Subject: folding spraying frames, 300 a year

Good morning,

The regional plant protection service sprays terraces and small plots that tractors can't reach. We want to buy 300 folding six-rotor spraying frames a year by open tender, each with a 10 L tank. We fit our own motors and electronics. Bids are ranked on price, so please aim at 1,100 euros a kit, tooling included. You are a light-metal workshop that neither lays up nor cuts carbon laminate, and we won't fund hardened moulds at this number.

Take-off mass is 25 kg. Every arm must stand twice the hover thrust, 82 N at its rotor. The kit without battery may weigh 6.5 kg. One person opens and folds it in the field without tools. Folded, with the propellers off, it goes into a van bay of 950 x 850 x 520 mm.

Our equipment is fixed:
- 23 inch propellers, on motors held by four M3 or M4 screws on circles of 30 to 42 mm
- one speed controller near each motor, 80 x 38 x 22 mm
- a flight controller of 35 x 50 x 20 mm
- a 44.4 V battery of 4 kg, up to 160 long, 135 wide and 95 mm high, with two XT90 connectors; it gives 65 A in hover and 185 A for a few seconds
- a pump with 8 x 12 mm suction hose, to be fed from a G 1/4 port

The frames work in sun, dust and drifting spray, so the electronics in the middle need cover from above. Operators pour by hand and want a clear mouth of at least 60 mm. No more than 50 mL may stay behind when the pump runs dry. The battery is changed without tools, many times a day. Our depots must be able to replace a broken arm with hand tools.

Kind regards,
Equipment purchasing

**Design reasoning**

**What the propellers and the thrust fix**

A 23 inch propeller sweeps 584 mm. In a regular hexagon the distance between neighbouring rotors equals their distance from the centre. I put the rotors 627 mm out, which leaves 43 mm between tips.

Hover at 25 kg takes 25 x 9.81 / 6 = 41 N per rotor, so the design load is 82 N. At the hinge face, 272 mm from the rotor, that is 22 N m. At the middle of the arm's root bolts, 475 mm from the rotor, it is 39 N m. Standing loaded, each of four legs carries 61 N.

**Folding into the van bay**

Open, the frame measures 1,364 mm across the pod noses, so a rigid one can't go into the bay. Arms could hang down from horizontal hinges. Then the motors' axes would lie about 130 mm above the ground, facing outward, where they are the first thing to hit the van's side. I fold the arms flat instead, all anticlockwise, about vertical pivots.

The hinge faces stand 355 mm from the centre, so neighbouring hinges are also 355 mm apart. The outer link reaches 327 mm from its hinge to the pod's nose. At 116 degrees each pod therefore lies beside the next hinge. The folded frame measures about 825 x 766 x 462 mm.

**A hub of two thin plates**

A single plate would have to take the root's 39 N m in bending. Over a strip 64 mm wide and at 150 MPa it would need about 5 mm of aluminium. Two 2 mm plates, 32 mm apart, take the moment as push and pull: 39 N m / 34 mm = 1.15 kN, or 9 MPa in the same strip. Four M4 screws per plate share it, at about 290 N each.

Carbon laminate would be lighter, but the shop doesn't cut it. The plates are laser-cut 6061-T6, which needs no tool and suits the price. Six routed phenolic walls stand in slots between them.

**Arms: a casting inside, a bought tube outside**

The inner arm has to change from a bolted box to a 30 mm round spigot and stay hollow for wires. Milling that from solid means boring 225 mm deep and wasting most of the bar. At 1,800 a year an investment casting in A356 pays for its wax tool. Its highest nominal stress is about 29 MPa, where the 36 x 31 mm box has become an oval: 34.9 N m over 1,195 mm³.

The outer tube is a stock carbon tube, 30 x 28 x 200 mm. It weighs 28 g, where aluminium of the same size would weigh 49 g, and it needs no lay-up here. Its two pin holes are drilled on assembly, though, and the shop doesn't cut carbon, so who drills them must be settled. Where it leaves the hinge it carries 82 N x 223 mm = 18 N m, or 29 MPa.

**A lock that closes by itself**

A threaded sleeve over the joint would hold, but it means six sleeves to turn and to keep free of grit. I use a sprung plunger with a 3 x 35 mm cross pin. As the arm straightens, two hooks on the inner hinge half push the pin aside, and it snaps in behind them. A thumb on the plunger frees it within its 4.5 mm of travel.

The hooks' holding faces are 8 degree wedges. Tan 8° is 0.14, low enough for friction to hold the pin while the spring takes up wear. The spring's rate is about 2.5 N/mm. It is pressed 4 mm at rest, which gives 10 N, and 21 N with the plunger pushed in.

At 22 N m I estimate up to 550 N on the lower hook and 410 N on the pivot, so the hinge halves are milled from 7075-T6. The pivot is a stock 5 x 30 mm shoulder screw. A wave washer brakes the swing. Pivot bores, wedges and pin guides must be true to 0.05 mm, measured from their flange's face.

**Pods**

Each pod is milled from 6061-T6 and clamps the tube in its own collar. The motor seat has four radial slots for circles of 30 to 42 mm. The room below is 94 x 44 x 28 mm, with slots in its sides and floor for cooling.

**Tank, battery and the height between them**

The tank hangs under the hub, and the pack lies between the two. From the tank's top to the lower plate there are 97 mm. A 95 mm pack on its tray doesn't fit into that, so the tank has a bay 29 mm deep. This leaves 117 mm above the tray, under the screw heads.

The tray slides out aft in two rails that stand 154 mm apart. A ring-pull plunger holds it and latches by itself.

Blow moulding would need a dearer tool, and a tank welded from sheet has long seams to leak. Rotational moulding in HDPE works with a cast aluminium shell, not a hardened mould. Its loose cores cost time on each tank. The bottom falls to a sump with the G 1/4 port in its flat front. The small rinsing port's thread is moulded on, but across 90 mm the shrinkage varies too much for a thread, so the filler is a bought neck, spin-welded on.

The canopy is vacuum-formed from ABS: a mould for injection, spread over 300 kits, would eat into the price.

**Landing gear**

Four 18 x 1 mm tubes lean out by 18 degrees to skids 468 mm apart. The tank's clamps are rings on these legs, so in flight liquid, tank, tray and pack hang on them. At twice the hover thrust each leg then pulls with about 15.3 kg x 9.81 x 2 / 4 = 75 N, which its clamps hold by friction: an M3 screw at 0.5 N m presses with about 0.8 kN, so it grips with some 2 x 0.15 x 0.8 kN = 240 N. Shoulder screws hold the tank, so it isn't squeezed.

**Current and wires**

Two XT90 plugs sit on the rear legs. Each feeds a pair of 10 AWG leads, up through a grommet to the power board. In hover each plug carries 33 A. The wires to the pods run through 26 mm bores in the hinges. With an arm folded, they lie open at the joint.

**Assembly and service**

Leg sockets, board and controller plate go on the lower plate. Six arms, built on the bench, are bolted on. Spacers, walls and the upper plate follow. Then come the tank with its clamps and the two left legs, the other two legs, the skids and last the canopy, on three screws from below.

To change an arm, the depot takes off the canopy, unplugs the arm and undoes eight M4 screws. The root, 48 mm wide, draws out between walls 51 mm apart.

**Check against the brief**

- 10 L: about 10.4 L to the filler's lip, an estimate; to be tested.
- 82 N per arm: met in tube and casting, near 29 MPa, where even as-cast A356 yields at about 80 MPa. Not shown for the lock: held by its guides alone, the cross pin would bend under 550 N at about 1,100 MPa, so its strength and fatigue have to be worked out, or a thicker pin drawn. The hinge's hook loads are estimates; to be tested.
- 6.5 kg: met by the pieces as drawn. The target was 5.21 kg. They add up to nearer 5.65 kg, which leaves 0.85 kg for wires, board sockets, fuses and straps. These have to be added up, and the first kit is weighed.
- Van bay: met, 825 x 766 x 462 mm.
- Folding without tools: met. An arm straightens only after the pod beside its hinge has swung about 25 degrees clear. Folded arms are held by friction alone, which rough roads can shake loose, so a 3 m strap with a hand buckle, not in the model yet, is to come in the box and go round the six pods.
- Propellers, motor screws and both controllers: met. The flight controller has 39 mm between screw heads and 25 mm of height.
- Battery: met for size, on a tray 179 mm long, and for change without tools. Straps to hold the pack on the tray have still to be drawn.
- Current: met by the plugs in hover, at 33 A of 45 A continuous, missed at the peak. The board's copper isn't sized yet. At 185 A each plug sees 93 A for seconds, just over its short-time rating of 90 A; to be tested. So I rate the frame at 160 A in all, speed controllers and pump together, and the kit's instructions give each speed controller's share as the limit to set in it: 25 A, which leaves 10 A for the two small fused outputs. It costs about 13% of the peak thrust, as current rises with thrust to the power 1.5: can you accept that? That is 80 A a plug if both share evenly; the split has to be measured, as neither may pass 90 A.
- Pump port: met, G 1/4 with a tail for 8 x 12 mm hose.
- Filler mouth: met, 66 mm clear at the strainer's rim; the basket tapers below it.
- Residue: about 20 mL, an estimate; to be tested.
- Cover from above: met; the board is also varnished.
- Sun, dust and spray: to be tested with the service's own mixtures. Plain ABS turns brittle in sun, so the canopy needs a UV-stable top layer, such as ASA, and the tank UV-stabilised HDPE. With a valve that only lets air in, an empty tank shut at 20 °C and stored at 60 °C would hold up to about 0.3 bar, and mixture could spurt at whoever opens it. The cap's valve therefore works both ways: a duckbill lets air in, and the lip round it lifts to let pressure out. It has yet to be tested for leaks when tilted.
- Arm change with hand tools: met, but hinge and tubes are glued and are replaced together.
- 1,100 euros: not costed; parts, labour and tooling must be added up before the bid. Laser-cut plates, the cast tank shell and the formed canopy serve it.

Two other weak spots remain. The 2 mm lower plate bends locally under the leg feet, so hard landings need a test. The rotors' supply has no fuse, because a blown one would drop the aircraft. Each arm's branch needs its own, so that a short there stops one rotor only, and each plug's plus lead a larger one that only a dead short blows. Until then protection against a short is missed. The fuses' sizes, their breaking capacity at 50.4 V and a dry place for those at the plugs have to be worked out, and landing on five rotors tested.

I haven't yet put the fuses into the model that follows, and I won't release it without them.

design.py (build123d, millimetres) builds the pieces and their assembly, and ends with product, the parts list, where each made piece names the folder of its shop programs. Its other words: bodies: what moves as one, the first standing still; joins: how the copies of a body hold; joints: a tree, each at 0 in the pose drawn; after: joints that move first; holds_by: the pair that keeps a setting, or hand, or load; stops: copies that meet at the end of a range; springs: their two ends; cables: drawn only; order: each copy with the way it comes from, and how far; show: about six seconds of the product at work; comes_out: pulls right out; carries: the load of its use; yearly: how many are made in a year; spec: the ratings, loads, sizes and flows of such a product; tools: tool points with their payload; tolerances: datums, sizes and fits that matter, by piece. Part 1 of 3:

FILE: design.py
"""Folding six-rotor spraying frame with a 10 L tank, sold as a kit without motors. It stands folded, filler toward +y."""
import functools
import math

from build123d import *


# Layout
ARMS, ARM_Z, HINGE_R = 6, 402, 355  # the tubes' height; from the centre to the hinge faces
FOLD, FOLD_STOP = 116, 117  # the outer arms' angle from straight, and where a pod meets the next hinge
TUBE_D, TUBE_WALL, INNER_L, OUTER_L = 30, 1, 225, 200
SHEET = 2  # walls, floors and tray
PLATE_T = 2  # the body's two plates
FIT = 0.1  # play of a tube in its open clamp
M3_CLEAR, M3_HEAD_BORE, M4_CLEAR, M4_CLOSE = 3.4, 6, 4.5, 4.3
SLIT, SAW_D, LEAD_IN = 1.2, 32, 0.5  # clamp slits and the saw whose arc ends them
EDGE_BREAK = 0.3  # on the lower plate's rim and the skids' ends, which hands meet
TIGHT_CORNER, WIDE_CORNER, BRIDGE_CORNER = 2.1, 5.2, 6.2  # inside corners for end mills of 4, 10 and 12
SHOULDER_D, SHOULDER_PLAY, SHOULDER_THREAD_L, SHOULDER_HEAD_D, SHOULDER_HEAD_H = 5, 0.04, 5, 9, 2.5  # stock shoulder screws with an M4 end, for the pivots and the tank

# Hinge: x along the arm from the faces that meet, y toward the pivot
FLANGE_T, FLANGE_H, LATCH_EDGE, OUTER_EDGE = 9, 34, -29, 17
SOCKET_D, SOCKET_L, CABLE_BORE = 33, 40, 26
LUG_L, LUG_H, LUG_AT, LUG_SET, LUG_SEAT = 8, 14, 20, 5.5, 4  # the clamp screw: from the tube's axis, from the socket's end, its head from the slit
KEYHOLE_D, KEYHOLE_X, SLIT_END = 2.5, 20, 29
ROLL_PIN_D, ROLL_PIN_L, ROLL_PIN_X = 2.5, 4, 28
PIVOT_X, PIVOT_Y, PIVOT_D, PIVOT_L, KNUCKLE_R = -FLANGE_T / 2, 22, SHOULDER_D, 30, FLANGE_T / 2
TONGUE_H, FORK_Y = 15, 16.5
HEEL_RELIEF = 0.2  # the outer face stands back from the tube's axis to the tongue, so that the flanges meet on the lock's side
# A wave washer under the tongue, 1 high when free, brakes the swing. The shim over it takes the thrust, and is picked from 0.7 to 1.3 to set the gap
THRUST_T, WAVE_GAP = 1, 0.7
PIVOT_HEAD_GAP = 0.5  # the shoulder seats in the lower knuckle, so the head never squeezes the fork

# Lock: the plunger's cross pin snaps behind two hooks. Twice the hover thrust, 22 N m, pulls on the lower hook with 550 N at most, and on the pivot with 410 N
LOCK_X, LOCK_Y, LOCK_TRAVEL = FLANGE_T / 2, -21, 4.5  # the cross pin at rest
# The hooks' holding faces are self-locking wedges. The pin meets them this far short of its rest, and the spring drives it on until the flanges are tight, also when worn
HOOK_WEDGE, LOCK_SEAT = 8, 1
LOCK_TOLERANCE = 0.05  # plus or minus, from the flanges' faces: pivot bores, wedges and the cross pin's guides
PLUNGER_D, PLUNGER_HEAD_D, PLUNGER_HEAD_T, PLUNGER_CHAMFER, PLUNGER_TIP = 5, 10, 2, 0.4, -13
PLUNGER_PLAY = 0.15  # more than the cross pin has in its guides, which take the load
CROSS_PIN_D, CROSS_PIN_L, CROSS_PIN_PRESS, GUIDE_W, GROOVE_W, GROOVE_L, GROOVE_DEPTH = 3, 35, 0.03, 3.1, 3.3, 14, 3
SPRING_D, SPRING_WIRE, SPRING_COILS, SPRING_FITTED = 7.4, 0.8, 5, 13
SPRING_FREE = 17  # 10 N at rest, 12 N on the wedges, 21 N pushed in
WINDOW_Y0, WINDOW_Y1, WINDOW_H, WINDOW_DEPTH, BRIDGE_H, BRIDGE_RISE = -27, -14.8, 27, 7.5, 8, 1.5
HOOK_Z0, HOOK_Z1, HOOK_L, HOOK_BACK = 4.5, 12, 10.5, -26.5
HOOK_BARB, HOOK_LAND, HOOK_RAMP, HOOK_THROAT = -18.5, 0.6, 33, -22.7  # the barb's reach, its ramp's angle, and the floor behind it

# Motor pod: origin on the rotor axis
ROTOR_X = 272  # from the hinge face: a wheelbase of 1,254
POD_REAR, POD_SHOULDER, POD_NOSE, POD_W, POD_H = -62, 46, 55, 48, 36
POD_WALL, POD_TOP_T, POD_CHAMFER, COLLAR_L, COLLAR_LUG_L = 2, 4, 4, 26, 15
SEAT_BORE, SEAT_SLOT_R0, SEAT_SLOT_R1, SEAT_SLOT_W = 22, 15, 21, M4_CLEAR  # the motor's face: four M3 or M4 on a circle of 30 to 42
VENT_L, VENT_W, VENT_PITCH, VENT_ROWS, VENT_X = 28, 2, 5, 4, (-31, 18)
HUB_R, WEB_X, REAR_WINDOW_X, SIDE_WINDOW_W = 15, 31, 45, 10  # four diagonal webs carry the seat
COLLAR_PIN_X = -76
ROOM_X0, ROOM_X1, LEDGE_T, FLOOR_RECESS = -52, 42, 6, 1.7  # room for the speed controller
FLOOR_SLOTS, FLOOR_SLOT_PITCH, FLOOR_SLOT_L, FLOOR_SLOT_W = 7, 12, 30, 5
FLOOR_SCREWS = [(-55.5, 15), (-55.5, -15), (46.5, 11), (46.5, -11)]

# Inner arm: x from the root's end. Rows: x, width, height, corner radius (0 for an oval)
ROOT_R, ROOT_W, ROOT_H, ROOT_BOX_H = HINGE_R - FLANGE_T - INNER_L, 36, 32, 31
ARM_OUTSIDE = [(0, ROOT_W, ROOT_BOX_H, 6), (60, ROOT_W, ROOT_BOX_H, 6), (80, ROOT_W, ROOT_BOX_H, 0), (180, TUBE_D, TUBE_D, 0), (INNER_L, TUBE_D, TUBE_D, 0)]
ARM_INSIDE = [(0, 33, 28, 4.5), (60, 32.8, 27.8, 4.5), (80, 32.7, 27.7, 0), (180, 26.8, 26.8, 0), (INNER_L, 27, 27, 0)]
BAND_X, BAND_W, BAND_SPAN, BAND_THREAD_L = (9, 53), 8, 40, 11  # two bands round the root seat on the plates, and are tapped M4 from both sides
ROOT_BOLTS = [(x, side * BAND_SPAN / 2) for x in BAND_X for side in (-1, 1)]

# Body, under the canopy
PLATE_FLAT, PLATE_NOSE_R, PLATE_NOSE_W, PLATE_CORNER = 169, 196, 44, 4
WALL_R, WALL_L, TAB_L, TAB_AT, RELIEF_R = 165, 130, 24, 36, 1.6
STANDOFF_FLATS, STANDOFF_RIM_R, STANDOFF_HATCH_R, HATCH_R = 5, 158, 92, 68
BAY_WINDOW_R0, BAY_WINDOW_R1, SPOKE_W = 96, 152, 64  # the upper plate's windows, and the strip left over each root
LOWER_Z, INSIDE_Z, UPPER_Z = ARM_Z - ROOT_H / 2 - PLATE_T, ARM_Z - ROOT_H / 2, ARM_Z + ROOT_H / 2
BOARD_FLAT, BOARD_T, BOARD_LIFT, BOARD_HOLES, BOARD_HOLE_D = 56, 1.6, 5, 45, 3.2
LEAD_D, LEAD_HOLE_D, LEAD_R, LEAD_PITCH, LEAD_ANGLES = 5.5, 3.5, 45, 19, (210, 330)  # two pairs of 10 AWG, soldered through the board
NUT_FLATS, NUT_H, NUT_RING_H = 5.5, 2.4, 4  # M3 with a nylon ring
POST_L, DECK_W = 20, 60
GROMMET_HOLE, GROMMET_BORE = 25, 12  # with the grommet out, an XT90 passes the hole
LEAD_GROMMETS, BLIND_GROMMETS = [(-82, -46), (82, -46)], [(0, 125), (0, -125)]  # the buyer pierces the blind ones for pump and radar leads

# Canopy: z from its rim
CANOPY_FLAT, CANOPY_NOSE_R, NOSE_W, NOSE_ROOT_W, NOTCH_Z = 181, 208, 46, 72, 18
CANOPY_WALL, CANOPY_DRAFT, CANOPY_ROUND, CANOPY_EDGE = 1.5, 3, 12, 3
ROOF_Z, RIDGE_Z, CREST_Z = 58, 78, 77
RIDGE_X, VALLEY_REAR, WING_TOE, WING_SWEEP = 56, (10, -164), (50, 48), 1.0
BEAK_PEAK_Y, BEAK_FOOT = 59, (59, 170)
NOTCH_W, NOTCH_H, NOTCH_MOUTH = 39.6, 35, 38.4
TRIM_SPINE, TRIM_FRONT, TRIM_BACK, TRIM_FRONT_T, TRIM_BACK_T, TRIM_END = 2, 3.5, 2, 2.2, 1.2, -11  # the edging: over the canopy's edge, and its two lips
BLOCK_W, BLOCK_H, BLOCK_T, BLOCK_R, BLOCK_TAB_R, BLOCK_ANGLES = 24, 12, 9, 174.5, 178.5, (30, 150, 270)  # glued inside the wall, and screwed down on the lower plate's tabs

# Landing gear
SPLAY, LEG_Y, SKID_X = 18, 71, 234
LEG_D, SKID_D, GEAR_WALL, SKID_L = 18, 16, 1, 570
FOAM_D, FOAM_BORE, FOAM_L = 35, 15, 150
SKID_Z = FOAM_D / 2
LEG_SPAN = (LOWER_Z - SKID_Z) / math.cos(math.radians(SPLAY))  # along the leg, from the skid's axis to the lower plate
TEE_D, TEE_L, TEE_H, TEE_SEAT = 21, 24, 28, 9
LEG_SOCKET_D, LEG_SOCKET_L, LEG_SOCKET_SEAT, LEG_SOCKET_BORE = 22, 34, 10, 14
FOOT_T, FOOT_W, FOOT_L, FOOT_CORNER = 7, 26, 38, 5
FOOT_SCREWS = [(x, y) for x in (-7, 7) for y in (-14.5, 14.5)]
EAR_AT, EAR_W, EAR_D, EAR_SET = 13.5, 10, 7, 5  # the clamp ears on the legs: from the axis, across, round the screw, from the mouth
LEG_L = round(LEG_SPAN - TEE_SEAT - LEG_SOCKET_SEAT - 0.05, 1)
PLUG_W, PLUG_T, PLUG_BACK, PLUG_MOUTH, PLUG_DEPTH, PLUG_PITCH, PLUG_PIN_D = 22, 11, -11, 15, 11, 11, 4.5  # XT90 plug
PLUG_OUT, PLUG_DOWN, HOLDER_TOP, HOLDER_H, HOLDER_WALL, HOLDER_T = 22, -50, -LEG_SOCKET_L, 12, 2.5, 8  # from the top of the leg; the holder butts on the socket
HOLDER_SLIT = 2  # wider than a sawn slit, so that the widest printed bore still grips

# Tank: z from its top face
TANK_Z, TANK_WALL, TANK_ROUND = 287, 2.8, 12
TANK_SECTION = [(116, -1), (157, -111), (50, -167), (0, -171)]  # x, z of one side; the bilge is full, so that 10 L stand well under the filler's lip
TANK_PROFILE = [(-160, -1), (132, -1), (176, -82), (124, -150), (-60, -180), (-160, -108)]  # y, z
BOW_EDGE, BOW_FALL = [(157, 156, -108), (60, 124, -150)], 10  # the front's lower edge on one side, and the angle at which the bottom falls aft from it to the bilge
SHOULDER_X, SHOULDER_Y, SHOULDER_H = 131, 106, 62
BAY_W, BAY_FRONT, BAY_DEPTH = 186, 80, 29
NECK_TILT, NECK_Y, NECK_Z, SNOUT_D, SNOUT_BACK = 14, 189, 5, 96, 62  # the middle of the neck's mouth
CHIN = [(222, -60), (174, -92)]  # y, z of the snout's underside
NECK_D, NECK_L, FILLER_D = 83, 24, 70
NECK_FLANGE_D, NECK_FLANGE_T, NECK_PILOT_D = 86, 3, 76
# Buttress threads of stock closures, S90 x 6 and S28 x 3, half a pitch deep: pitch, lower end, play a side
NECK_THREAD, OUTLET_THREAD = (6, -10.7, 0.4), (3, -5.8, 0.25)
THREAD_TURNS, LOAD_FLANK, BACK_FLANK = 1.25, 10, 30
STEP_W, STEP_Y, STEP_Z = 98, 104, -118
OUTLET_Y, OUTLET_D, OUTLET_L, OUTLET_BORE = 126, 25, 10, 16  # the capped port for rinsing, or for a level switch
SUMP_Y, SUMP_D, SUMP_Z, SUMP_ROUND = -54, 52, -194, 10
PORT_Y, PORT_Z, PORT_L, SUMP_TAPER = -20, -181, 10, 14  # the pump's port, in the sump's flat front
PORT_D, PORT_PITCH, PORT_DRILL = 13.157, 1.337, 11.8  # G 1/4
TAIL_THREAD_L, TAIL_FLATS, TAIL_HEX_END, TAIL_L, TAIL_D, TAIL_BORE, TAIL_CAP_L = 8, 14, 8, 28, 8, 6, 14  # for 8 x 12 hose
TAIL_WASHER_D, TAIL_WASHER_T, TAIL_WASHER_FITTED = 17, 1.5, 1.2
STRAINER_D, STRAINER_BORE, STRAINER_L = 11, 8.5, 40  # it passes the port's thread
HANG_X, HANG_T, HANG_HOLE, CLAMP_T, CLAMP_TONGUE_W, CLAMP_RING_D = 119, 10, 5.5, 10, 14, 25  # the screw, and the shoulder over the clamp's tongue
CLAMP_Z = TANK_Z - HANG_T - CLAMP_T / 2
CLAMP_X = round(SKID_X - (CLAMP_Z - SKID_Z) * math.tan(math.radians(SPLAY)), 3)
TOP_INSERTS, REAR_INSERTS, SIDE_INSERTS = [(106, 0), (106, -33), (46, 94)], [(36, -44), (58, -44)], [(-127, -94), (-143, -94)]
INSERT_L = 6
CAP_D, CAP_H, CAP_TOP_T, CAP_FACE_D, CAP_FLUTES = 97, 21, 3, 83, 12
CAP_RIB_AT, CAP_RIB_W, CAP_HUB_R, CAP_RELIEF, VENT_D = 7, 1.6, 14, 0.8, 6
VENT_LIP_D, VENT_PORT_D, VENT_PORT_R = 16, 1.6, 5  # round the valve's stem: its lip, and the six holes that the lip covers
OUTLET_CAP_D, OUTLET_CAP_T = 33, 2
GASKET_FITTED, GASKET_T, FOAM_GASKET_T, GASKET_GRIP = 1.7, 2, 2.5, 0.6  # the outlet's rubber is squeezed 15%, the filler's foam 32%

# Battery tray, for a pack up to 150 wide and 110 high
RAIL_X, RAIL_Y, RAIL_L, RAIL_W, RAIL_H = 77, -52, 180, 13, 10  # RAIL_X: the inner edge
RAIL_GROOVE_W, RAIL_GROOVE_DEPTH, RAIL_GROOVE_Z = 2.5, 6, 3.5
RAIL_SCREW_X, RAIL_SCREW_PITCH, RAIL_SCREW_SINK, RAIL_SCREW_FLOAT = 9, 60, 3.2, 1  # the end screws lie in slots, for the tank's shrinkage and growth
SHELF_L, FLARE, FLARE_L = 19, 3, 10  # the groove's floor runs on as a shelf; a ramp on it and a flare in the lip lead the tray in
TRAY_PLAY = 1  # a side: the rails sit on a moulded tank, which also grows in the sun
TRAY_PIN_D, TRAY_PIN_DROP, PIN_LIFT = 4, 2.8, 4  # the pin rides up the ramp, and drops into a closed slot in the shelf
CATCH_W, CATCH_L = 4.5, 10.5  # that slot, across the rail
LATCH_D, LATCH_H, LATCH_SEAT_D = 8, 10, 6
TRAY_W, TRAY_FRONT, TRAY_EAR_D, TRAY_NOSE = 2 * (RAIL_X + RAIL_GROOVE_DEPTH - TRAY_PLAY), 25, 12, 4
TRAY_STOP = RAIL_Y - RAIL_L / 2
TRAY_PIN_X, TRAY_PIN_Y = RAIL_X + RAIL_W / 2, TRAY_STOP - TRAY_EAR_D / 2
TRAY_ROWS, TRAY_SLOT_L, TRAY_SLOT_W = (10, -30, -70, -110), 21, 3
TRAY_COLUMNS = [side * x for side in (1, -1) for x in (3.3, *(13 + 6.3 * i for i in range(9)), 72.5)]
TRAY_GRIPS, TRAY_GRIP_Y = [(17, 24, 13), (42, 16, 8), (62, 16, 8)], -138  # x, length, width

ON_BASE = (Align.CENTER, Align.CENTER, Align.MIN)
HANGING = (Align.CENTER, Align.CENTER, Align.MAX)


def tan(degrees):
    return math.tan(math.radians(degrees))


def facet(a, b, c, inset=0):
    """The plane through three points, facing up, sunk by inset."""
    normal = (Vector(b) - Vector(a)).cross(Vector(c) - Vector(a)).normalized()
    return Plane(a, z_dir=normal if normal.Z > 0 else -normal).offset(-inset)


# ---------------------------------------------------------------- canopy

@functools.cache
def canopy_roof(inset):
    """All that lies under the roof: a flat, two wings with a valley between them, and a beak."""
    reach, sink = CANOPY_NOSE_R + 20, 5
    past = (RIDGE_Z - ROOF_Z + sink) / (RIDGE_Z - ROOF_Z)
    with BuildPart() as rear:
        with BuildSketch(Plane.YZ):
            Polygon((VALLEY_REAR[1] * past, ROOF_Z - sink - inset), (0, ROOF_Z - sink - inset), (0, RIDGE_Z - inset), align=None)
        extrude(amount=reach)
    with BuildPart() as wing:
        for x in (WING_TOE[0] - 20, reach):
            toe = WING_TOE[1] + WING_SWEEP * (x - WING_TOE[0])
            with BuildSketch(Plane.YZ.offset(x)):
                Polygon((0, ROOF_Z - sink - inset), (toe * past, ROOF_Z - sink - inset), (0, RIDGE_Z - inset), align=None)
        loft(ruled=True)
        add(rear.part)
        split(bisect_by=facet((RIDGE_X, 0, RIDGE_Z), (*VALLEY_REAR, ROOF_Z), (*WING_TOE, ROOF_Z), inset), keep=Keep.BOTTOM)
    with BuildPart() as beak:
        with Locations((0, 0, ROOF_Z - sink)):
            Box(reach, 2 * reach, CREST_Z - ROOF_Z + sink - inset, align=ON_BASE)
        for side in (1, -1):
            split(bisect_by=facet((0, 0, ROOF_Z), (0, BEAK_PEAK_Y, CREST_Z), (side * BEAK_FOOT[0], BEAK_FOOT[1], ROOF_Z), inset), keep=Keep.BOTTOM)
    with BuildPart() as roof:
        Box(2 * reach, 2 * reach, ROOF_Z - inset, align=ON_BASE)
        add([wing.part, wing.part.mirror(Plane.YZ), beak.part])
    return roof.part


def roofed(plan, inset):
    """A plan raised with draft as far as the roof."""
    with BuildPart() as block:
        with BuildSketch():
            add(plan)
            if inset:
                offset(amount=-inset, kind=Kind.INTERSECTION)
        extrude(amount=RIDGE_Z + 5)
        draft(block.faces().filter_by(Axis.Z, reverse=True), Plane.XY, CANOPY_DRAFT)
        add(canopy_roof(inset), mode=Mode.INTERSECT)
    return block.part


def wall_edges(part):
    """The corners and the eaves of a roofed block."""
    walls = [f for f in part.faces() if f.geom_type == GeomType.PLANE and abs(f.normal_at().Z - math.sin(math.radians(CANOPY_DRAFT))) < 1e-3]
    edges = ShapeList({e for f in walls for e in f.edges() if e.center().Z > 1})
    return edges.filter_by(lambda e: e.bounding_box().min.Z < 1), edges.filter_by(lambda e: e.bounding_box().min.Z > 1)


@functools.cache
def canopy_form(inset):
    """The canopy as a solid: its outside at inset 0, its inside at one wall."""
    root_r = (CANOPY_FLAT - NOSE_ROOT_W / 4) / math.cos(math.radians(30))
    buried_r = CANOPY_FLAT - 2.5 * CANOPY_ROUND
    buried_w = NOSE_W + (NOSE_ROOT_W - NOSE_W) * (CANOPY_NOSE_R - buried_r) / (CANOPY_NOSE_R - root_r)
    with BuildSketch() as hexagon:
        RegularPolygon(CANOPY_FLAT, ARMS, major_radius=False)
    with BuildSketch() as tips:
        with PolarLocations(0, 3, start_angle=-60, angular_range=180):
            Polygon((buried_r, -buried_w / 2), (CANOPY_NOSE_R, -NOSE_W / 2), (CANOPY_NOSE_R, NOSE_W / 2), (buried_r, buried_w / 2), align=None)
    with BuildPart() as core:
        add(roofed(hexagon.sketch, inset))
        fillet(wall_edges(core.part)[1], CANOPY_ROUND - inset)
        Cylinder(CANOPY_NOSE_R - 8, 2 * RIDGE_Z, align=ON_BASE, mode=Mode.INTERSECT)  # the corners end inside the noses
    with BuildPart() as form:
        add(core.part)
        for plan in tips.faces():
            nose = roofed(plan, inset)
            corners, eaves = wall_edges(nose)
            nose = nose.fillet(CANOPY_EDGE - inset, [e for e in corners + eaves if e.center().dot(plan.center().normalized()) > buried_r + 10])
            add([nose, nose.mirror(Plane.YZ)])
    return form.part


def nose_plane():
    """The outside of the nose at +x, with its origin on the arm's axis."""
    return Plane((CANOPY_NOSE_R - NOTCH_Z * tan(CANOPY_DRAFT), 0, NOTCH_Z), x_dir=(0, 1, 0), z_dir=(1, 0, tan(CANOPY_DRAFT)))


def notch(grow=0):
    with BuildSketch() as outline:
        Ellipse(NOTCH_W / 2 + grow, NOTCH_H / 2 + grow)
        Rectangle(NOTCH_MOUTH + 2 * grow, NOTCH_H, align=(Align.CENTER, Align.MAX))
    return outline.sketch


def make_canopy():
    with BuildPart() as canopy:
        add(canopy_form(0))
        add(canopy_form(CANOPY_WALL), mode=Mode.SUBTRACT)
        for k in range(ARMS):
            with BuildSketch(Plane(Rot(0, 0, 60 * k) * Pos(CANOPY_NOSE_R + 1, 0, NOTCH_Z) * Plane.YZ.location)):
                add(notch())
            extrude(amount=-6, mode=Mode.SUBTRACT)
    return canopy.part


def make_notch_trim():
    """A length of rubber U-channel, bent round the notch, its ends cut off short of the canopy's rim."""
    with BuildPart() as trim:
        with BuildSketch():
            Ellipse(NOTCH_W / 2 + TRIM_FRONT, NOTCH_H / 2 + TRIM_FRONT)
        extrude(amount=TRIM_FRONT_T)
        fillet(trim.edges().group_by(Axis.Z)[-1], TRIM_FRONT_T - 0.7)
        extrude(notch(), amount=-CANOPY_WALL)
        extrude(Pos(0, 0, -CANOPY_WALL) * notch(TRIM_BACK), amount=-TRIM_BACK_T)
        with BuildSketch():
            add(notch(-TRIM_SPINE))
            with Locations((0, TRIM_END)):
                Rectangle(2 * NOTCH_W, NOTCH_H, align=(Align.CENTER, Align.MAX))
        extrude(amount=10, both=True, mode=Mode.SUBTRACT)
    return trim.part


BLOCK_FACE = CANOPY_FLAT - CANOPY_WALL - (INSIDE_Z - ARM_Z + NOTCH_Z) * tan(CANOPY_DRAFT) - BLOCK_R


def make_canopy_block():
    """The origin is the mouth of its insert."""
    with BuildPart() as block:
        with BuildSketch(Plane.XZ):
            Polygon((BLOCK_FACE - BLOCK_T, 0), (BLOCK_FACE, 0), (BLOCK_FACE - BLOCK_H * tan(CANOPY_DRAFT), BLOCK_H), (BLOCK_FACE - BLOCK_T, BLOCK_H), align=None)
        extrude(amount=BLOCK_W / 2, both=True)
        add(rod(4, (0, 0, 0), (0, 0, BLOCK_H)), mode=Mode.SUBTRACT)
    return block.part


# ---------------------------------------------------------------- arms

def rod(d, start, end):
    """A round bar or hole from one point to another."""
    way = Vector(end) - Vector(start)
    return Solid.make_cylinder(d / 2, way.length, Plane(start, z_dir=way))


def mouth(d, at, inward):
    """The lead-in chamfer of a bore."""
    return Solid.make_cone(d / 2 + LEAD_IN, d / 2 - LEAD_IN, 2 * LEAD_IN, Plane(at, z_dir=inward))


def saw_cut(plane, start, end):
    """A clamp slit in that plane: what the saw sweeps between two centres."""
    with BuildPart() as cut:
        with BuildSketch(plane):
            SlotArc(Edge.make_line(start, end), SAW_D)
        extrude(amount=SLIT / 2, both=True)
    return cut.part


def clamp_holes(at, toward_head, seat, half_width):
    """Across a slit: the M3 thread, the clearance hole, and a counterbore if the head is sunk."""
    at, way = Vector(at), Vector(toward_head)
    holes = [rod(3, at, at - way * (half_width + 1)), rod(M3_CLEAR, at, at + way * (half_width + 1))]
    return holes + [rod(M3_HEAD_BORE, at + way * seat, at + way * (half_width + 1))] * (seat < half_width)


def arm_section(x, w, h, r):
    """Ten edges round the arm: an oval, or a box whose sides lean away from the parting."""
    if r:
        side = w / 2 - (h / 2 - r) * tan(1.5)
        centre, turn = Vector(x, side - r, h / 2 - r), [math.radians(a) for a in (0, 45, 90)]
        quarter = [Edge.make_line((x, w / 2, 0), (x, side, h / 2 - r)), Edge.make_three_point_arc(*[centre + Vector(0, math.cos(t), math.sin(t)) * r for t in turn])]
        top = Edge.make_line((x, side - r, h / 2), (x, r - side, h / 2))
        upper = [*quarter, top, *(e.mirror(Plane.XZ) for e in quarter[::-1])]
    else:
        steps = (0, 28, 62, 118, 152, 180)
        upper = [Edge.make_ellipse(w / 2, h / 2, Plane.YZ.offset(x), a, b) for a, b in zip(steps, steps[1:])]
    return Wire(upper + [e.rotate(Axis.X, 180) for e in upper])


def arm_body(rows):
    return Solid.make_loft([arm_section(*row) for row in rows], ruled=True)


def inner_arm_form(stock=0):
    """The inner arm's outside: a box root that flows into the round tube. Its bands stand higher by the stock until they are milled."""
    flare = ARM_OUTSIDE[-2][0]
    with BuildPart() as form:
        add(arm_body(ARM_OUTSIDE[:-1]))
        with BuildSketch():
            with Locations(*[(x, 0) for x in BAND_X]):
                SlotCenterToCenter(BAND_SPAN, BAND_W, rotation=90)
        extrude(amount=ROOT_H / 2 + 1, both=True)
        fillet(form.edges(Select.NEW), 1)
        Box(2 * INNER_L, 2 * BAND_SPAN, ROOT_H + 2 * stock, mode=Mode.INTERSECT)
        add(rod(TUBE_D, (flare, 0, 0), (INNER_L, 0, 0)))
    return form.part


TUBE_HINGE_PIN, TUBE_POD_PIN = ROLL_PIN_X - FLANGE_T, ROTOR_X + COLLAR_PIN_X - FLANGE_T
ARM_PIN_X = INNER_L - TUBE_HINGE_PIN


def make_inner_arm():
    with BuildPart() as arm:
        add(inner_arm_form())
        add(arm_body(ARM_INSIDE), mode=Mode.SUBTRACT)
        with Locations(*ROOT_BOLTS):
            Cylinder(2, ROOT_H, mode=Mode.SUBTRACT)  # M4
        add(rod(ROLL_PIN_D, (ARM_PIN_X, 0, 0), (ARM_PIN_X, 0, TUBE_D)), mode=Mode.SUBTRACT)
    return arm.part


def make_outer_tube():
    """Stock carbon tube; its two pin holes are drilled through the clamps, once the pod is set level."""
    with BuildPart() as tube:
        with BuildSketch(Plane.YZ):
            Circle(TUBE_D / 2)
            Circle(TUBE_D / 2 - TUBE_WALL, mode=Mode.SUBTRACT)
        extrude(amount=OUTER_L)
        add([rod(ROLL_PIN_D, (TUBE_HINGE_PIN, 0, 0), (TUBE_HINGE_PIN, 0, TUBE_D)), rod(ROLL_PIN_D, (TUBE_POD_PIN, 0, 0), (TUBE_POD_PIN, -TUBE_D, 0))], mode=Mode.SUBTRACT)
    return tube.part


SOCKET_END = FLANGE_T + SOCKET_L
LUG_X = SOCKET_END - LUG_SET
HINGE_SAW_Y = -(TUBE_D / 2 - 2 + SAW_D / 2)


@functools.cache
def hinge_socket():
    """The slit tube clamp behind either flange, toward +x."""
    with BuildPart() as socket:
        add(rod(SOCKET_D, (FLANGE_T, 0, 0), (SOCKET_END, 0, 0)))
        with BuildSketch():
            with Locations((LUG_X, -LUG_AT)):
                Circle(LUG_L / 2)
                Rectangle(LUG_L, LUG_AT / 2, align=(Align.CENTER, Align.MIN))
        extrude(amount=LUG_H / 2, both=True)
        add([rod(TUBE_D + FIT, (FLANGE_T, 0, 0), (SOCKET_END, 0, 0)), mouth(TUBE_D + FIT, (SOCKET_END, 0, 0), (-1, 0, 0))], mode=Mode.SUBTRACT)
        add(saw_cut(Plane.XY, (SLIT_END, HINGE_SAW_Y), (SOCKET_END + SAW_D, HINGE_SAW_Y)), mode=Mode.SUBTRACT)
        add([rod(KEYHOLE_D, (KEYHOLE_X, 0, 0), (KEYHOLE_X, -SOCKET_D, 0)), rod(ROLL_PIN_D, (ROLL_PIN_X, 0, 0), (ROLL_PIN_X, 0, SOCKET_D))], mode=Mode.SUBTRACT)
        add(clamp_holes((LUG_X, -LUG_AT, 0), (0, 0, -1), LUG_SEAT, LUG_H / 2), mode=Mode.SUBTRACT)
    return socket.part


WEDGE_X = LOCK_X + CROSS_PIN_D / 2 / math.cos(math.radians(HOOK_WEDGE))  # beside the seated pin


def hook_outline():
    """Its back follows the swing of the window; the ramp pushes the cross pin aside, and the wedge behind the barb draws it in."""
    tip, root = (WEDGE_X + (y - LOCK_Y - LOCK_SEAT) * tan(HOOK_WEDGE) for y in (HOOK_BARB, HOOK_THROAT))
    nose = HOOK_BARB - (HOOK_L - tip - HOOK_LAND) * tan(HOOK_RAMP)
    swing = math.hypot(PIVOT_X, PIVOT_Y - HOOK_BACK)
    back = [(x, PIVOT_Y - math.sqrt(swing**2 - (x - PIVOT_X) ** 2)) for x in (0, HOOK_L / 2, HOOK_L)]
    with BuildSketch() as hook:
        with BuildLine():
            ThreePointArc(*back)
            Polyline(back[-1], (HOOK_L, nose), (tip + HOOK_LAND, HOOK_BARB), (tip, HOOK_BARB), (root, HOOK_THROAT), (0, HOOK_THROAT), back[0])
        make_face()
        fillet(hook.vertices().sort_by_distance((root, HOOK_THROAT))[0], CROSS_PIN_D / 2)
    return hook.sketch


FORK_LOW, FORK_HIGH = -TONGUE_H / 2 - WAVE_GAP, TONGUE_H / 2 + THRUST_T
PIVOT_STEP = FLANGE_H / 2 + PIVOT_HEAD_GAP - PIVOT_L


def make_inner_hinge():
    edge = PIVOT_Y + KNUCKLE_R
    with BuildPart() as half:
        with Locations((-FLANGE_T / 2, (LATCH_EDGE + edge) / 2)):
            Box(FLANGE_T, edge - LATCH_EDGE, FLANGE_H)
        fillet(half.edges().filter_by(Axis.Z).group_by(Axis.Y)[-1], 2)
        add(hinge_socket().mirror(Plane.YZ))
        for z in (HOOK_Z0, -HOOK_Z1):
            extrude(Pos(0, 0, z) * hook_outline(), amount=HOOK_Z1 - HOOK_Z0, dir=(0, 0, 1))
        with BuildSketch(Plane.YZ):  # the fork
            with Locations((FORK_Y + 10, (FORK_LOW + FORK_HIGH) / 2)):
                Rectangle(20, FORK_HIGH - FORK_LOW)
        extrude(amount=-FLANGE_T, mode=Mode.SUBTRACT)
        for side in (1, -1):  # a groove on top and underneath
            with BuildSketch(Plane.XY.offset(side * FLANGE_H / 2)):
                with Locations((-LOCK_X, LOCK_Y + LOCK_TRAVEL / 2)):
                    SlotOverall(GROOVE_L, GROOVE_W, rotation=90)
            extrude(amount=-side * GROOVE_DEPTH, mode=Mode.SUBTRACT)
        add([rod(CABLE_BORE, (0, 0, 0), (-FLANGE_T, 0, 0)), mouth(CABLE_BORE, (0, 0, 0), (-1, 0, 0))], mode=Mode.SUBTRACT)
        add([rod(PIVOT_D, (PIVOT_X, PIVOT_Y, FLANGE_H / 2), (PIVOT_X, PIVOT_Y, PIVOT_STEP)), mouth(PIVOT_D, (PIVOT_X, PIVOT_Y, FLANGE_H / 2), (0, 0, -1))], mode=Mode.SUBTRACT)
        add(rod(4, (PIVOT_X, PIVOT_Y, PIVOT_STEP), (PIVOT_X, PIVOT_Y, -FLANGE_H / 2)), mode=Mode.SUBTRACT)  # M4
    return half.part


def make_outer_hinge():
    reach = Vector(FLANGE_T - PIVOT_X, OUTER_EDGE - PIVOT_Y)
    touch = Vector(PIVOT_X, PIVOT_Y) + reach.normalized().rotate(Axis.Z, math.degrees(math.acos(KNUCKLE_R / reach.length))) * KNUCKLE_R
    window_w, through_w = WINDOW_Y1 - WINDOW_Y0, -SOCKET_D / 2 - 0.5 - WINDOW_Y0
    with BuildPart() as half:
        with BuildSketch(Plane.YZ) as flange:
            with Locations(((LATCH_EDGE + OUTER_EDGE) / 2, 0)):
                Rectangle(OUTER_EDGE - LATCH_EDGE, FLANGE_H)
            fillet(flange.vertices().group_by(Axis.X)[-1], 5)
            fillet(flange.vertices().group_by(Axis.X)[0], 1.5)
        extrude(amount=FLANGE_T)
        with BuildSketch():  # the tongue
            Polygon((0, OUTER_EDGE), (FLANGE_T, OUTER_EDGE), (touch.X, touch.Y), (PIVOT_X, PIVOT_Y - KNUCKLE_R), (0, PIVOT_Y - KNUCKLE_R), align=None)
            with Locations((PIVOT_X, PIVOT_Y)):
                Circle(KNUCKLE_R)
        extrude(amount=TONGUE_H / 2, both=True)
        Box(HEEL_RELIEF, PIVOT_Y - KNUCKLE_R, FLANGE_H, align=(Align.MIN, Align.MIN, Align.CENTER), mode=Mode.SUBTRACT)
        with BuildSketch(Plane.YZ.offset(FLANGE_T)) as bridge:  # the rib behind the plunger
            Rectangle(-LATCH_EDGE, LUG_H, align=(Align.MAX, Align.CENTER))
            Circle(SOCKET_D / 2)
            fillet([v for v in bridge.vertices() if abs(abs(v.Y) - LUG_H / 2) < 0.01 and v.X > LATCH_EDGE + 1], BRIDGE_CORNER)
            Circle((TUBE_D + FIT) / 2, mode=Mode.SUBTRACT)
        extrude(amount=BRIDGE_RISE)
        add(hinge_socket())
        with BuildSketch(Plane.YZ):
            with Locations((WINDOW_Y0 + window_w / 2, 0)):
                RectangleRounded(window_w, WINDOW_H, TIGHT_CORNER)
        extrude(amount=WINDOW_DEPTH, mode=Mode.SUBTRACT)
        with BuildSketch(Plane.YZ):
            with Locations(*[(WINDOW_Y0 + through_w / 2, side * (WINDOW_H + BRIDGE_H) / 4) for side in (1, -1)]):
                RectangleRounded(through_w, (WINDOW_H - BRIDGE_H) / 2, TIGHT_CORNER)
        extrude(amount=FLANGE_T + BRIDGE_RISE, mode=Mode.SUBTRACT)
        with BuildSketch():  # the cross pin's guides, whose ends stop it
            with Locations((LOCK_X, LOCK_Y + LOCK_TRAVEL / 2)):
                SlotOverall(LOCK_TRAVEL + CROSS_PIN_D, GUIDE_W, rotation=90)
        extrude(amount=FLANGE_H, both=True, mode=Mode.SUBTRACT)
        add([rod(CABLE_BORE, (0, 0, 0), (FLANGE_T, 0, 0)), mouth(CABLE_BORE, (0, 0, 0), (1, 0, 0))], mode=Mode.SUBTRACT)
        add([rod(PLUNGER_D, (LOCK_X, LATCH_EDGE, 0), (LOCK_X, 0, 0)), mouth(PLUNGER_D, (LOCK_X, LATCH_EDGE, 0), (0, 1, 0))], mode=Mode.SUBTRACT)
        add([rod(PIVOT_D, (PIVOT_X, PIVOT_Y, -FLANGE_H), (PIVOT_X, PIVOT_Y, FLANGE_H)), mouth(PIVOT_D, (PIVOT_X, PIVOT_Y, TONGUE_H / 2), (0, 0, -1))], mode=Mode.SUBTRACT)
    return half.part


PLUNGER_L = PLUNGER_TIP - LATCH_EDGE + SPRING_FITTED
PLUNGER_HOLE = LOCK_Y - LATCH_EDGE + SPRING_FITTED


def make_plunger():
    """The spring bears under the head at z = 0."""
    with BuildPart() as plunger:
        Cylinder((PLUNGER_D - PLUNGER_PLAY) / 2, PLUNGER_L, align=ON_BASE)
        Cylinder(PLUNGER_HEAD_D / 2, PLUNGER_HEAD_T, align=HANGING)
        ends = plunger.edges().filter_by(GeomType.CIRCLE).sort_by(Axis.Z)
        chamfer([ends[0], ends[-1]], PLUNGER_CHAMFER)
        add(rod(CROSS_PIN_D - CROSS_PIN_PRESS, (0, -PLUNGER_D, PLUNGER_HOLE), (0, PLUNGER_D, PLUNGER_HOLE)), mode=Mode.SUBTRACT)
    return plunger.part


def ring(outside, inside, length):
    with BuildPart() as part:
        with BuildSketch():
            Circle(outside / 2)
            Circle(inside / 2, mode=Mode.SUBTRACT)
        extrude(amount=length)
    return part.part


def make_lock_spring():
    return ring(SPRING_D, SPRING_D - 2 * SPRING_WIRE, SPRING_FITTED)


COLLAR_END = POD_REAR - COLLAR_L
COLLAR_SEAT = FLANGE_T + OUTER_L - ROTOR_X
COLLAR_SCREWS = [COLLAR_END + LUG_L / 2, COLLAR_END + COLLAR_LUG_L - LUG_L / 2]
COLLAR_SAW = (POD_REAR - SAW_D / 2 - 1, HINGE_SAW_Y)
FLOOR_Z = -POD_H / 2 + FLOOR_RECESS


def pod_plan(inset=0, rear=POD_REAR, corner=4):
    """The pod from above: straight sides and an arched nose."""
    half, sag = POD_W / 2, POD_NOSE - POD_SHOULDER
    nose_r = (half**2 + sag**2) / (2 * sag)
    with BuildSketch() as plan:
        with Locations((POD_NOSE - nose_r, 0)):
            Circle(nose_r - inset)
        with Locations((rear, 0)):
            Rectangle(POD_SHOULDER - rear - 10, POD_W, align=(Align.MIN, Align.CENTER))
            Rectangle(2 * POD_NOSE - rear, POD_W - 2 * inset, align=(Align.MIN, Align.CENTER), mode=Mode.INTERSECT)
        fillet([v for v in plan.vertices() if v.X > POD_SHOULDER - 5 and abs(v.Y) > 1], corner)
    return plan.sketch


def floor_plan(play=0):
    with BuildSketch() as plan:
        add(pod_plan(POD_WALL + play, POD_REAR + POD_WALL + 0.5 + play, WIDE_CORNER - play))
        fillet(plan.vertices().group_by(Axis.X)[0], WIDE_CORNER - play)
    return plan.sketch


def make_pod():
    inside, top = POD_W / 2 - POD_WALL, POD_H / 2
    throat = inside - WEB_X + HUB_R
    vee = [(WEB_X, -inside), (POD_NOSE, -inside), (POD_NOSE, inside), (WEB_X, inside), (HUB_R, throat), (HUB_R, -throat)]
    with BuildPart() as pod:
        with BuildSketch() as plan:
            add(pod_plan())
            chamfer(plan.vertices().group_by(Axis.X)[0], POD_CHAMFER)
        extrude(amount=top, both=True)
        add(rod(SOCKET_D, (POD_REAR, 0, 0), (COLLAR_END, 0, 0)))
        with BuildSketch(Plane.XZ) as lug:
            with Locations((COLLAR_END, -LUG_AT - LUG_L / 2)):
                Rectangle(COLLAR_LUG_L, LUG_AT * 0.7, align=(Align.MIN, Align.MIN))
            fillet(lug.vertices().group_by(Axis.Y)[0], LUG_L / 2)
        extrude(amount=LUG_H / 2, both=True)
        # hollow from below, with a ledge at each end for the floor
        extrude(Pos(0, 0, -top) * floor_plan(), amount=FLOOR_RECESS + SHEET, dir=(0, 0, 1), mode=Mode.SUBTRACT)
        with BuildSketch(Plane.XY.offset(-top)):
            with Locations(((ROOM_X0 + ROOM_X1) / 2, 0)):
                RectangleRounded(ROOM_X1 - ROOM_X0, 2 * inside, WIDE_CORNER)
        extrude(amount=POD_H - POD_TOP_T, mode=Mode.SUBTRACT)
        # the top: end windows, side windows and the motor seat
        with BuildSketch(Plane.XY.offset(top)) as front:
            Polygon(*vee, align=None)
            add(floor_plan(), mode=Mode.INTERSECT)
            fillet([v for v in front.vertices() if v.X < WEB_X + 0.1], WIDE_CORNER)
        extrude(amount=FLOOR_Z + SHEET + LEDGE_T - top, mode=Mode.SUBTRACT)
        with BuildSketch(Plane.XY.offset(top)) as rear:
            Polygon(*[(-min(x, REAR_WINDOW_X), -y) for x, y in vee], align=None)
            fillet(rear.vertices(), TIGHT_CORNER)
        extrude(amount=-POD_TOP_T, mode=Mode.SUBTRACT)
        with BuildSketch(Plane.XY.offset(top)) as sides:
            with PolarLocations(0, 2):
                half = SIDE_WINDOW_W / 2
                Polygon((-half, HUB_R), (half, HUB_R), (half + inside - HUB_R, inside), (HUB_R - inside - half, inside), align=None)
            fillet(sides.vertices(), TIGHT_CORNER)
        extrude(amount=-POD_TOP_T, mode=Mode.SUBTRACT)
        with BuildSketch(Plane.XY.offset(top)):
            Circle(SEAT_BORE / 2)
            with PolarLocations((SEAT_SLOT_R0 + SEAT_SLOT_R1) / 2, 4, start_angle=45):
                SlotCenterToCenter(SEAT_SLOT_R1 - SEAT_SLOT_R0, SEAT_SLOT_W)
        extrude(amount=-POD_TOP_T, mode=Mode.SUBTRACT)
        with BuildSketch(Plane.XZ):  # vents in both sides
            with Locations(*[(x, 0) for x in VENT_X]):
                with GridLocations(0, VENT_PITCH, 1, VENT_ROWS):
                    SlotOverall(VENT_L, VENT_W)
        extrude(amount=POD_W, both=True, mode=Mode.SUBTRACT)
        # the collar
        add([rod(TUBE_D + FIT, (COLLAR_END, 0, 0), (COLLAR_SEAT, 0, 0)), mouth(TUBE_D + FIT, (COLLAR_END, 0, 0), (1, 0, 0))], mode=Mode.SUBTRACT)
        add([rod(CABLE_BORE, (COLLAR_SEAT, 0, 0), (ROOM_X0 + 1, 0, 0)), rod(ROLL_PIN_D, (COLLAR_PIN_X, 0, 0), (COLLAR_PIN_X, -SOCKET_D, 0))], mode=Mode.SUBTRACT)
        add(saw_cut(Plane.XZ, COLLAR_SAW, (COLLAR_END - SAW_D, HINGE_SAW_Y)), mode=Mode.SUBTRACT)
        for x in COLLAR_SCREWS:
            add(clamp_holes((x, 0, -LUG_AT), (0, -1, 0), LUG_SEAT, LUG_H / 2), mode=Mode.SUBTRACT)
        add([rod(3, (x, y, FLOOR_Z), (x, y, FLOOR_Z + SHEET + LEDGE_T + 2)) for x, y in FLOOR_SCREWS], mode=Mode.SUBTRACT)  # M3
    return pod.part


def make_pod_floor():
    with BuildPart() as floor:
        with BuildSketch():
            add(floor_plan(0.15))
            with Locations(((ROOM_X0 + ROOM_X1) / 2, 0)):
                with GridLocations(FLOOR_SLOT_PITCH, 0, FLOOR_SLOTS, 1):
                    SlotOverall(FLOOR_SLOT_L, FLOOR_SLOT_W, rotation=90, mode=Mode.SUBTRACT)
            with Locations(*FLOOR_SCREWS):
                Circle(M3_CLEAR / 2, mode=Mode.SUBTRACT)
        extrude(amount=SHEET)
    return floor.part


# ---------------------------------------------------------------- body

def turned(points, first=0):
    """Points repeated at every arm."""
    return [tuple(Vector(p).rotate(Axis.Z, first + 60 * k))[:2] for k in range(ARMS) for p in points]


LEG_TOP_X = SKID_X - (LOWER_Z - SKID_Z) * tan(SPLAY)
ROOT_HOLES = turned([(ROOT_R + x, y) for x, y in ROOT_BOLTS])
POSTS = turned([(STANDOFF_RIM_R, 0)], 30) + turned([(STANDOFF_HATCH_R, 0)])
CORNERS = [(1, 1), (1, -1), (-1, 1), (-1, -1)]  # right front, right rear, left front, left rear
FOOT_HOLES = [(side * (LEG_TOP_X + x), end * LEG_Y + side * y) for side, end in CORNERS for x, y in FOOT_SCREWS]
BOARD_POSTS = [(x * BOARD_HOLES / 2, y * BOARD_HOLES / 2) for x, y in CORNERS]
BLOCK_HOLES = [tuple(Vector(BLOCK_R, 0).rotate(Axis.Z, angle))[:2] for angle in BLOCK_ANGLES]
TAB_SLOT_W = SHEET + 0.2


def body_plate():
    """What both plates share: a hexagon with a nose over each root, the screws' holes and slots for the walls' tabs."""
    root_r = (PLATE_FLAT - (PLATE_NOSE_W / 2 + 8) / 2) / math.cos(math.radians(30))
    half = PLATE_NOSE_W / 2
    with BuildSketch() as plate:
        Polygon(*turned([(root_r, -half - 8), (PLATE_NOSE_R, -half), (PLATE_NOSE_R, half), (root_r, half + 8)]), align=None)
        fillet(plate.vertices(), PLATE_CORNER)
        with Locations(*ROOT_HOLES):
            Circle(M4_CLOSE / 2, mode=Mode.SUBTRACT)
        with Locations(*POSTS):
            Circle(M3_CLEAR / 2, mode=Mode.SUBTRACT)
        with PolarLocations(WALL_R, ARMS, start_angle=30):
            with Locations((0, TAB_AT), (0, -TAB_AT)):
                SlotCenterToCenter(TAB_L, TAB_SLOT_W, rotation=90, mode=Mode.SUBTRACT)
    return plate.sketch


def lower_plate_blank():
    with BuildPart() as plate:
        with BuildSketch():
            add(body_plate())
            with PolarLocations(BLOCK_TAB_R, len(BLOCK_ANGLES), start_angle=BLOCK_ANGLES[0]):  # tabs for the canopy's blocks
                RectangleRounded(BLOCK_TAB_R - PLATE_FLAT + PLATE_CORNER + 1, BLOCK_W + 2 * PLATE_CORNER, PLATE_CORNER, align=(Align.MAX, Align.CENTER))
            with Locations(*FOOT_HOLES, *BOARD_POSTS, *BLOCK_HOLES):
                Circle(M3_CLEAR / 2, mode=Mode.SUBTRACT)
            with Locations(*LEAD_GROMMETS, *BLIND_GROMMETS):
                Circle(GROMMET_HOLE / 2, mode=Mode.SUBTRACT)
        extrude(amount=PLATE_T)
    return plate.part


def make_lower_plate():
    with BuildPart() as plate:
        add(lower_plate_blank())
        chamfer([edge for face in plate.faces().filter_by(Axis.Z) for edge in face.outer_wire().edges()], EDGE_BREAK)
    return plate.part


def make_upper_plate():
    half = [r * tan(30) - SPOKE_W / 2 / math.cos(math.radians(30)) for r in (BAY_WINDOW_R0, BAY_WINDOW_R1)]
    with BuildSketch() as windows:  # the leg sockets' screws are reached through them
        with PolarLocations(0, ARMS, start_angle=30):
            Polygon((BAY_WINDOW_R0, -half[0]), (BAY_WINDOW_R1, -half[1]), (BAY_WINDOW_R1, half[1]), (BAY_WINDOW_R0, half[0]), align=None)
        fillet(windows.vertices(), 2 * PLATE_CORNER)
    with BuildPart() as plate:
        with BuildSketch():
            add(body_plate())
            Circle(HATCH_R, mode=Mode.SUBTRACT)  # the board comes out through the hatch
            add(windows.sketch, mode=Mode.SUBTRACT)
        extrude(amount=PLATE_T)
    return plate.part


def make_side_wall():
    with BuildPart() as wall:
        with BuildSketch():
            Rectangle(WALL_L, ROOT_H)
            with Locations((TAB_AT, 0), (-TAB_AT, 0)):
                Rectangle(TAB_L, ROOT_H + 2 * PLATE_T)
            with Locations(*[(side * TAB_AT + end * (TAB_L / 2 + RELIEF_R), up * ROOT_H / 2) for side in (1, -1) for end, up in CORNERS]):
                Circle(RELIEF_R, mode=Mode.SUBTRACT)  # reliefs, so that the tabs go home
        extrude(amount=SHEET)
    return wall.part


def make_controller_plate():
    # the buyer tapes the flight controller to it
    with BuildPart() as plate:
        with BuildSketch():
            RectangleRounded(DECK_W, DECK_W, 6)
            with Locations(*BOARD_POSTS):
                Circle(M3_CLEAR / 2, mode=Mode.SUBTRACT)
        extrude(amount=SHEET)
    return plate.part


LEAD_PADS = [tuple(Vector(LEAD_R, side * LEAD_PITCH / 2).rotate(Axis.Z, angle))[:2] for angle, turn in zip(LEAD_ANGLES, (1, -1)) for side in (-turn, turn)]  # plus and minus, left and right

def make_power_board():
    # battery in, six arm outputs, two small fused outputs
    with BuildPart() as board:
        with BuildSketch():
            RegularPolygon(BOARD_FLAT, ARMS, major_radius=False)
            with Locations(*BOARD_POSTS):
                Circle(BOARD_HOLE_D / 2, mode=Mode.SUBTRACT)
            with Locations(*LEAD_PADS):
                Circle(LEAD_HOLE_D / 2, mode=Mode.SUBTRACT)
        extrude(amount=BOARD_T)
    return board.part


# ---------------------------------------------------------------- landing gear

def ear(plane, at, root):
    """A clamp ear across that plane: round about its screw, and running back to the point root."""
    with BuildPart() as part:
        with BuildSketch(plane):
            SlotArc(Edge.make_line(at, root), EAR_D)
        extrude(amount=EAR_W / 2, both=True)
    return part.part


def make_leg():
    return ring(LEG_D, LEG_D - 2 * GEAR_WALL, LEG_L)


def make_skid():
    with BuildPart() as skid:
        add(ring(SKID_D, SKID_D - 2 * GEAR_WALL, SKID_L))
        chamfer(skid.edges().filter_by(GeomType.CIRCLE), EDGE_BREAK)
    return skid.part


def make_foam_sleeve():
    return ring(FOAM_D, FOAM_BORE, FOAM_L)


LEG_SAW = LEG_D / 2 - 1 + SAW_D / 2
SOCKET_EAR_Z, SOCKET_SAW_Z = EAR_SET - LEG_SOCKET_L, -FOOT_T - SAW_D / 2 - 1


def make_leg_socket():
    """Z is the leg's axis, and the origin lies on the lower plate, against which the foot is cut at the splay."""
    plate = Plane.XY.rotated((0, SPLAY, 0))
    with BuildPart() as socket:
        with BuildSketch(Plane.XY.offset(-FOOT_T)):
            RectangleRounded(FOOT_W, FOOT_L, FOOT_CORNER)
        extrude(amount=2 * FOOT_T)
        split(bisect_by=plate, keep=Keep.BOTTOM)
        add(rod(LEG_SOCKET_D, (0, 0, -FOOT_T), (0, 0, -LEG_SOCKET_L)))
        add(ear(Plane.XZ, (EAR_AT, SOCKET_EAR_Z), (0, SOCKET_EAR_Z)))
        add([rod(LEG_D + FIT, (0, 0, -LEG_SOCKET_SEAT), (0, 0, -LEG_SOCKET_L)), mouth(LEG_D + FIT, (0, 0, -LEG_SOCKET_L), (0, 0, 1))], mode=Mode.SUBTRACT)
        add(rod(LEG_SOCKET_BORE, (0, 0, FOOT_T), (0, 0, -LEG_SOCKET_SEAT)), mode=Mode.SUBTRACT)
        add(saw_cut(Plane.XZ, (LEG_SAW, SOCKET_SAW_Z), (LEG_SAW, -LEG_SOCKET_L - SAW_D)), mode=Mode.SUBTRACT)
        add(clamp_holes((EAR_AT, 0, SOCKET_EAR_Z), (0, 1, 0), EAR_W / 2, EAR_W / 2), mode=Mode.SUBTRACT)
        add([rod(3, plate.from_local_coords((x, y, 0)), plate.from_local_coords((x, y, -12))) for x, y in FOOT_SCREWS], mode=Mode.SUBTRACT)  # M3
    return socket.part


TEE_EAR_Z, TEE_SAW_Z = TEE_H - EAR_SET, 22
SKID_SAW = -(SKID_D / 2 - 1 + SAW_D / 2)


@functools.cache
def tee_form():
    """The skid's clamp lug points outboard, toward -x, so that the foam is the lowest thing by 7."""
    with BuildPart() as tee:
        add([rod(TEE_D, (0, -TEE_L / 2, 0), (0, TEE_L / 2, 0)), rod(TEE_D, (0, 0, 0), (0, 0, TEE_H))])
        add(ear(Plane.YZ, (EAR_AT, TEE_EAR_Z), (0, TEE_EAR_Z)))
        Box(EAR_AT + EAR_D / 2, EAR_D, EAR_W, align=(Align.MAX, Align.CENTER, Align.CENTER))
    return tee.part


def make_skid_tee():
    """Z is the leg's axis, Y the skid's."""
    with BuildPart() as tee:
        add(tee_form())
        add([rod(LEG_D + FIT, (0, 0, TEE_SEAT), (0, 0, TEE_H)), mouth(LEG_D + FIT, (0, 0, TEE_H), (0, 0, -1))], mode=Mode.SUBTRACT)
        add([rod(SKID_D + FIT, (0, -TEE_L, 0), (0, TEE_L, 0)), mouth(SKID_D + FIT, (0, TEE_L / 2, 0), (0, -1, 0))], mode=Mode.SUBTRACT)
        add([saw_cut(Plane.YZ, (LEG_SAW, TEE_SAW_Z), (LEG_SAW, TEE_H + SAW_D)), saw_cut(Plane.XY, (SKID_SAW, -SAW_D), (SKID_SAW, SAW_D))], mode=Mode.SUBTRACT)
        add(clamp_holes((0, EAR_AT, TEE_EAR_Z), (-1, 0, 0), EAR_W / 2, EAR_W / 2), mode=Mode.SUBTRACT)
        add(clamp_holes((-EAR_AT, 0, 0), (0, 0, 1), EAR_W / 2, EAR_W / 2), mode=Mode.SUBTRACT)
    return tee.part


CLAMP_EAR_AT = EAR_AT + 1


def make_tank_clamp():
    """A flat ring on the leaning leg, with a tongue toward -x that carries the tank's shoulder."""
    leg, reach, r = Vector(-tan(SPLAY), 0, 1), HANG_X - CLAMP_X, CLAMP_RING_D / 2
    neck = SHOULDER_X - CLAMP_X + 1
    with BuildPart() as clamp:
        with BuildSketch() as plan:
            Circle(r)
            Polygon((0, r), (-r, r), (neck, CLAMP_TONGUE_W / 2), (neck, -CLAMP_TONGUE_W / 2), (-r, -r), (0, -r), align=None)
            with Locations((reach / 2, 0)):
                SlotCenterToCenter(-reach, CLAMP_TONGUE_W)
            Rectangle(CLAMP_EAR_AT + EAR_D / 2, EAR_W, align=(Align.MIN, Align.CENTER))
        extrude(amount=CLAMP_T / 2, both=True)
        fillet(clamp.edges().filter_by(Axis.Y).group_by(Axis.X)[-1], 3)
        add([rod(LEG_D + FIT, leg * -CLAMP_T, leg * CLAMP_T), rod(4, (reach, 0, -CLAMP_T), (reach, 0, CLAMP_T))], mode=Mode.SUBTRACT)  # M4
        Box(CLAMP_RING_D, SLIT, CLAMP_T, align=(Align.MIN, Align.CENTER, Align.CENTER), mode=Mode.SUBTRACT)
        add(clamp_holes((CLAMP_EAR_AT, 0, 0), (0, 1, 0), EAR_W / 2, EAR_W / 2), mode=Mode.SUBTRACT)
    return clamp.part


def plug_outline(grow=0):
    """The XT90's keyed section: square at one pole, bevelled at the other."""
    with BuildSketch() as outline:
        Rectangle(PLUG_T + 2 * grow, PLUG_W + 2 * grow)
        chamfer(outline.vertices().group_by(Axis.Y)[0], 3 + 0.6 * grow)
        fillet(outline.vertices().group_by(Axis.Y)[-1], 2 + grow)
    return outline.sketch


HOLDER_SCREW = (-EAR_AT - 0.5, HOLDER_TOP - HOLDER_H / 2)


def make_plug_holder():
    """Z is the leg's axis, with the origin on the lower plate."""
    with BuildPart() as holder:
        add(rod(LEG_D + 2 * HOLDER_WALL, (0, 0, HOLDER_TOP), (0, 0, HOLDER_TOP - HOLDER_H)))
        add(ear(Plane.XZ, HOLDER_SCREW, (0, HOLDER_SCREW[1])))
        with BuildSketch(Plane.XZ):
            with Locations((PLUG_OUT, PLUG_DOWN)):
                add(plug_outline(HOLDER_WALL))
            with Locations((0, HOLDER_TOP - 1.5)):
                Rectangle(PLUG_OUT, HOLDER_H - 3, align=(Align.MIN, Align.MAX))
            with Locations((PLUG_OUT, PLUG_DOWN)):
                add(plug_outline(0.05), mode=Mode.SUBTRACT)
        extrude(amount=HOLDER_T / 2, both=True)
        add([rod(LEG_D + 2 * FIT, (0, 0, 0), (0, 0, HOLDER_TOP - HOLDER_H)), rod(M3_CLEAR, (HOLDER_SCREW[0], -EAR_W, HOLDER_SCREW[1]), (HOLDER_SCREW[0], EAR_W, HOLDER_SCREW[1]))], mode=Mode.SUBTRACT)
        with Locations((0, 0, HOLDER_SCREW[1])):
            Box(2 * EAR_AT, HOLDER_SLIT, HOLDER_H, align=(Align.MAX, Align.CENTER, Align.CENTER), mode=Mode.SUBTRACT)
    return holder.part


# ---------------------------------------------------------------- tank and tray

NECK = Plane((0, NECK_Y, NECK_Z), x_dir=(1, 0, 0), z_dir=(0, tan(NECK_TILT), 1))
REAR_Y = TANK_PROFILE[0][0]
OUTLET_Z = STEP_Z - OUTLET_L
PORT = Plane((0, PORT_Y, PORT_Z), x_dir=(1, 0, 0), z_dir=(0, 1, 0))
RAIL_SCREWS = [(side * (RAIL_X + RAIL_SCREW_X), RAIL_Y + k * RAIL_SCREW_PITCH) for side in (1, -1) for k in (-1, 0, 1)]


def m4_insert_planes():
    """Where the brass inserts for pump and accessories lie, facing out."""
    (x0, z0), (x1, z1) = TANK_SECTION[:2]
    slope = (x1 - x0) / (z0 - z1)
    return [plane for s in (1, -1) for plane in (
        *(Plane((s * x, y, 0)) for x, y in TOP_INSERTS),
        *(Plane((s * x, REAR_Y, z), z_dir=(0, -1, 0)) for x, z in REAR_INSERTS),
        *(Plane((s * (x0 - slope * z), y, z), z_dir=(s, 0, slope)) for y, z in SIDE_INSERTS))]


def m3_insert_planes():
    return [Plane((x, y, -BAY_DEPTH)) for x, y in RAIL_SCREWS]


def rounded_box(low, high, radius, grow=0):
    with BuildPart() as box:
        with Locations((Vector(low) + Vector(high)) / 2):
            Box(*(b - a + 2 * grow for a, b in zip(low, high)))
        fillet(box.edges(), radius + grow)
    return box.part


def boss(plane, d, length, radius, grow=0):
    """A round boss from 15 behind the plane to length in front of it, with a rounded end."""
    with BuildPart(plane.offset(-15)) as part:
        Cylinder(d / 2 + grow, 15 + length + grow, align=ON_BASE)
        if radius + grow:  # powder leaves no sharp inside corner
            fillet(part.edges().filter_by(GeomType.CIRCLE).sort_by(Axis(plane.origin, plane.z_dir))[-1], abs(radius + grow))
    return part.part
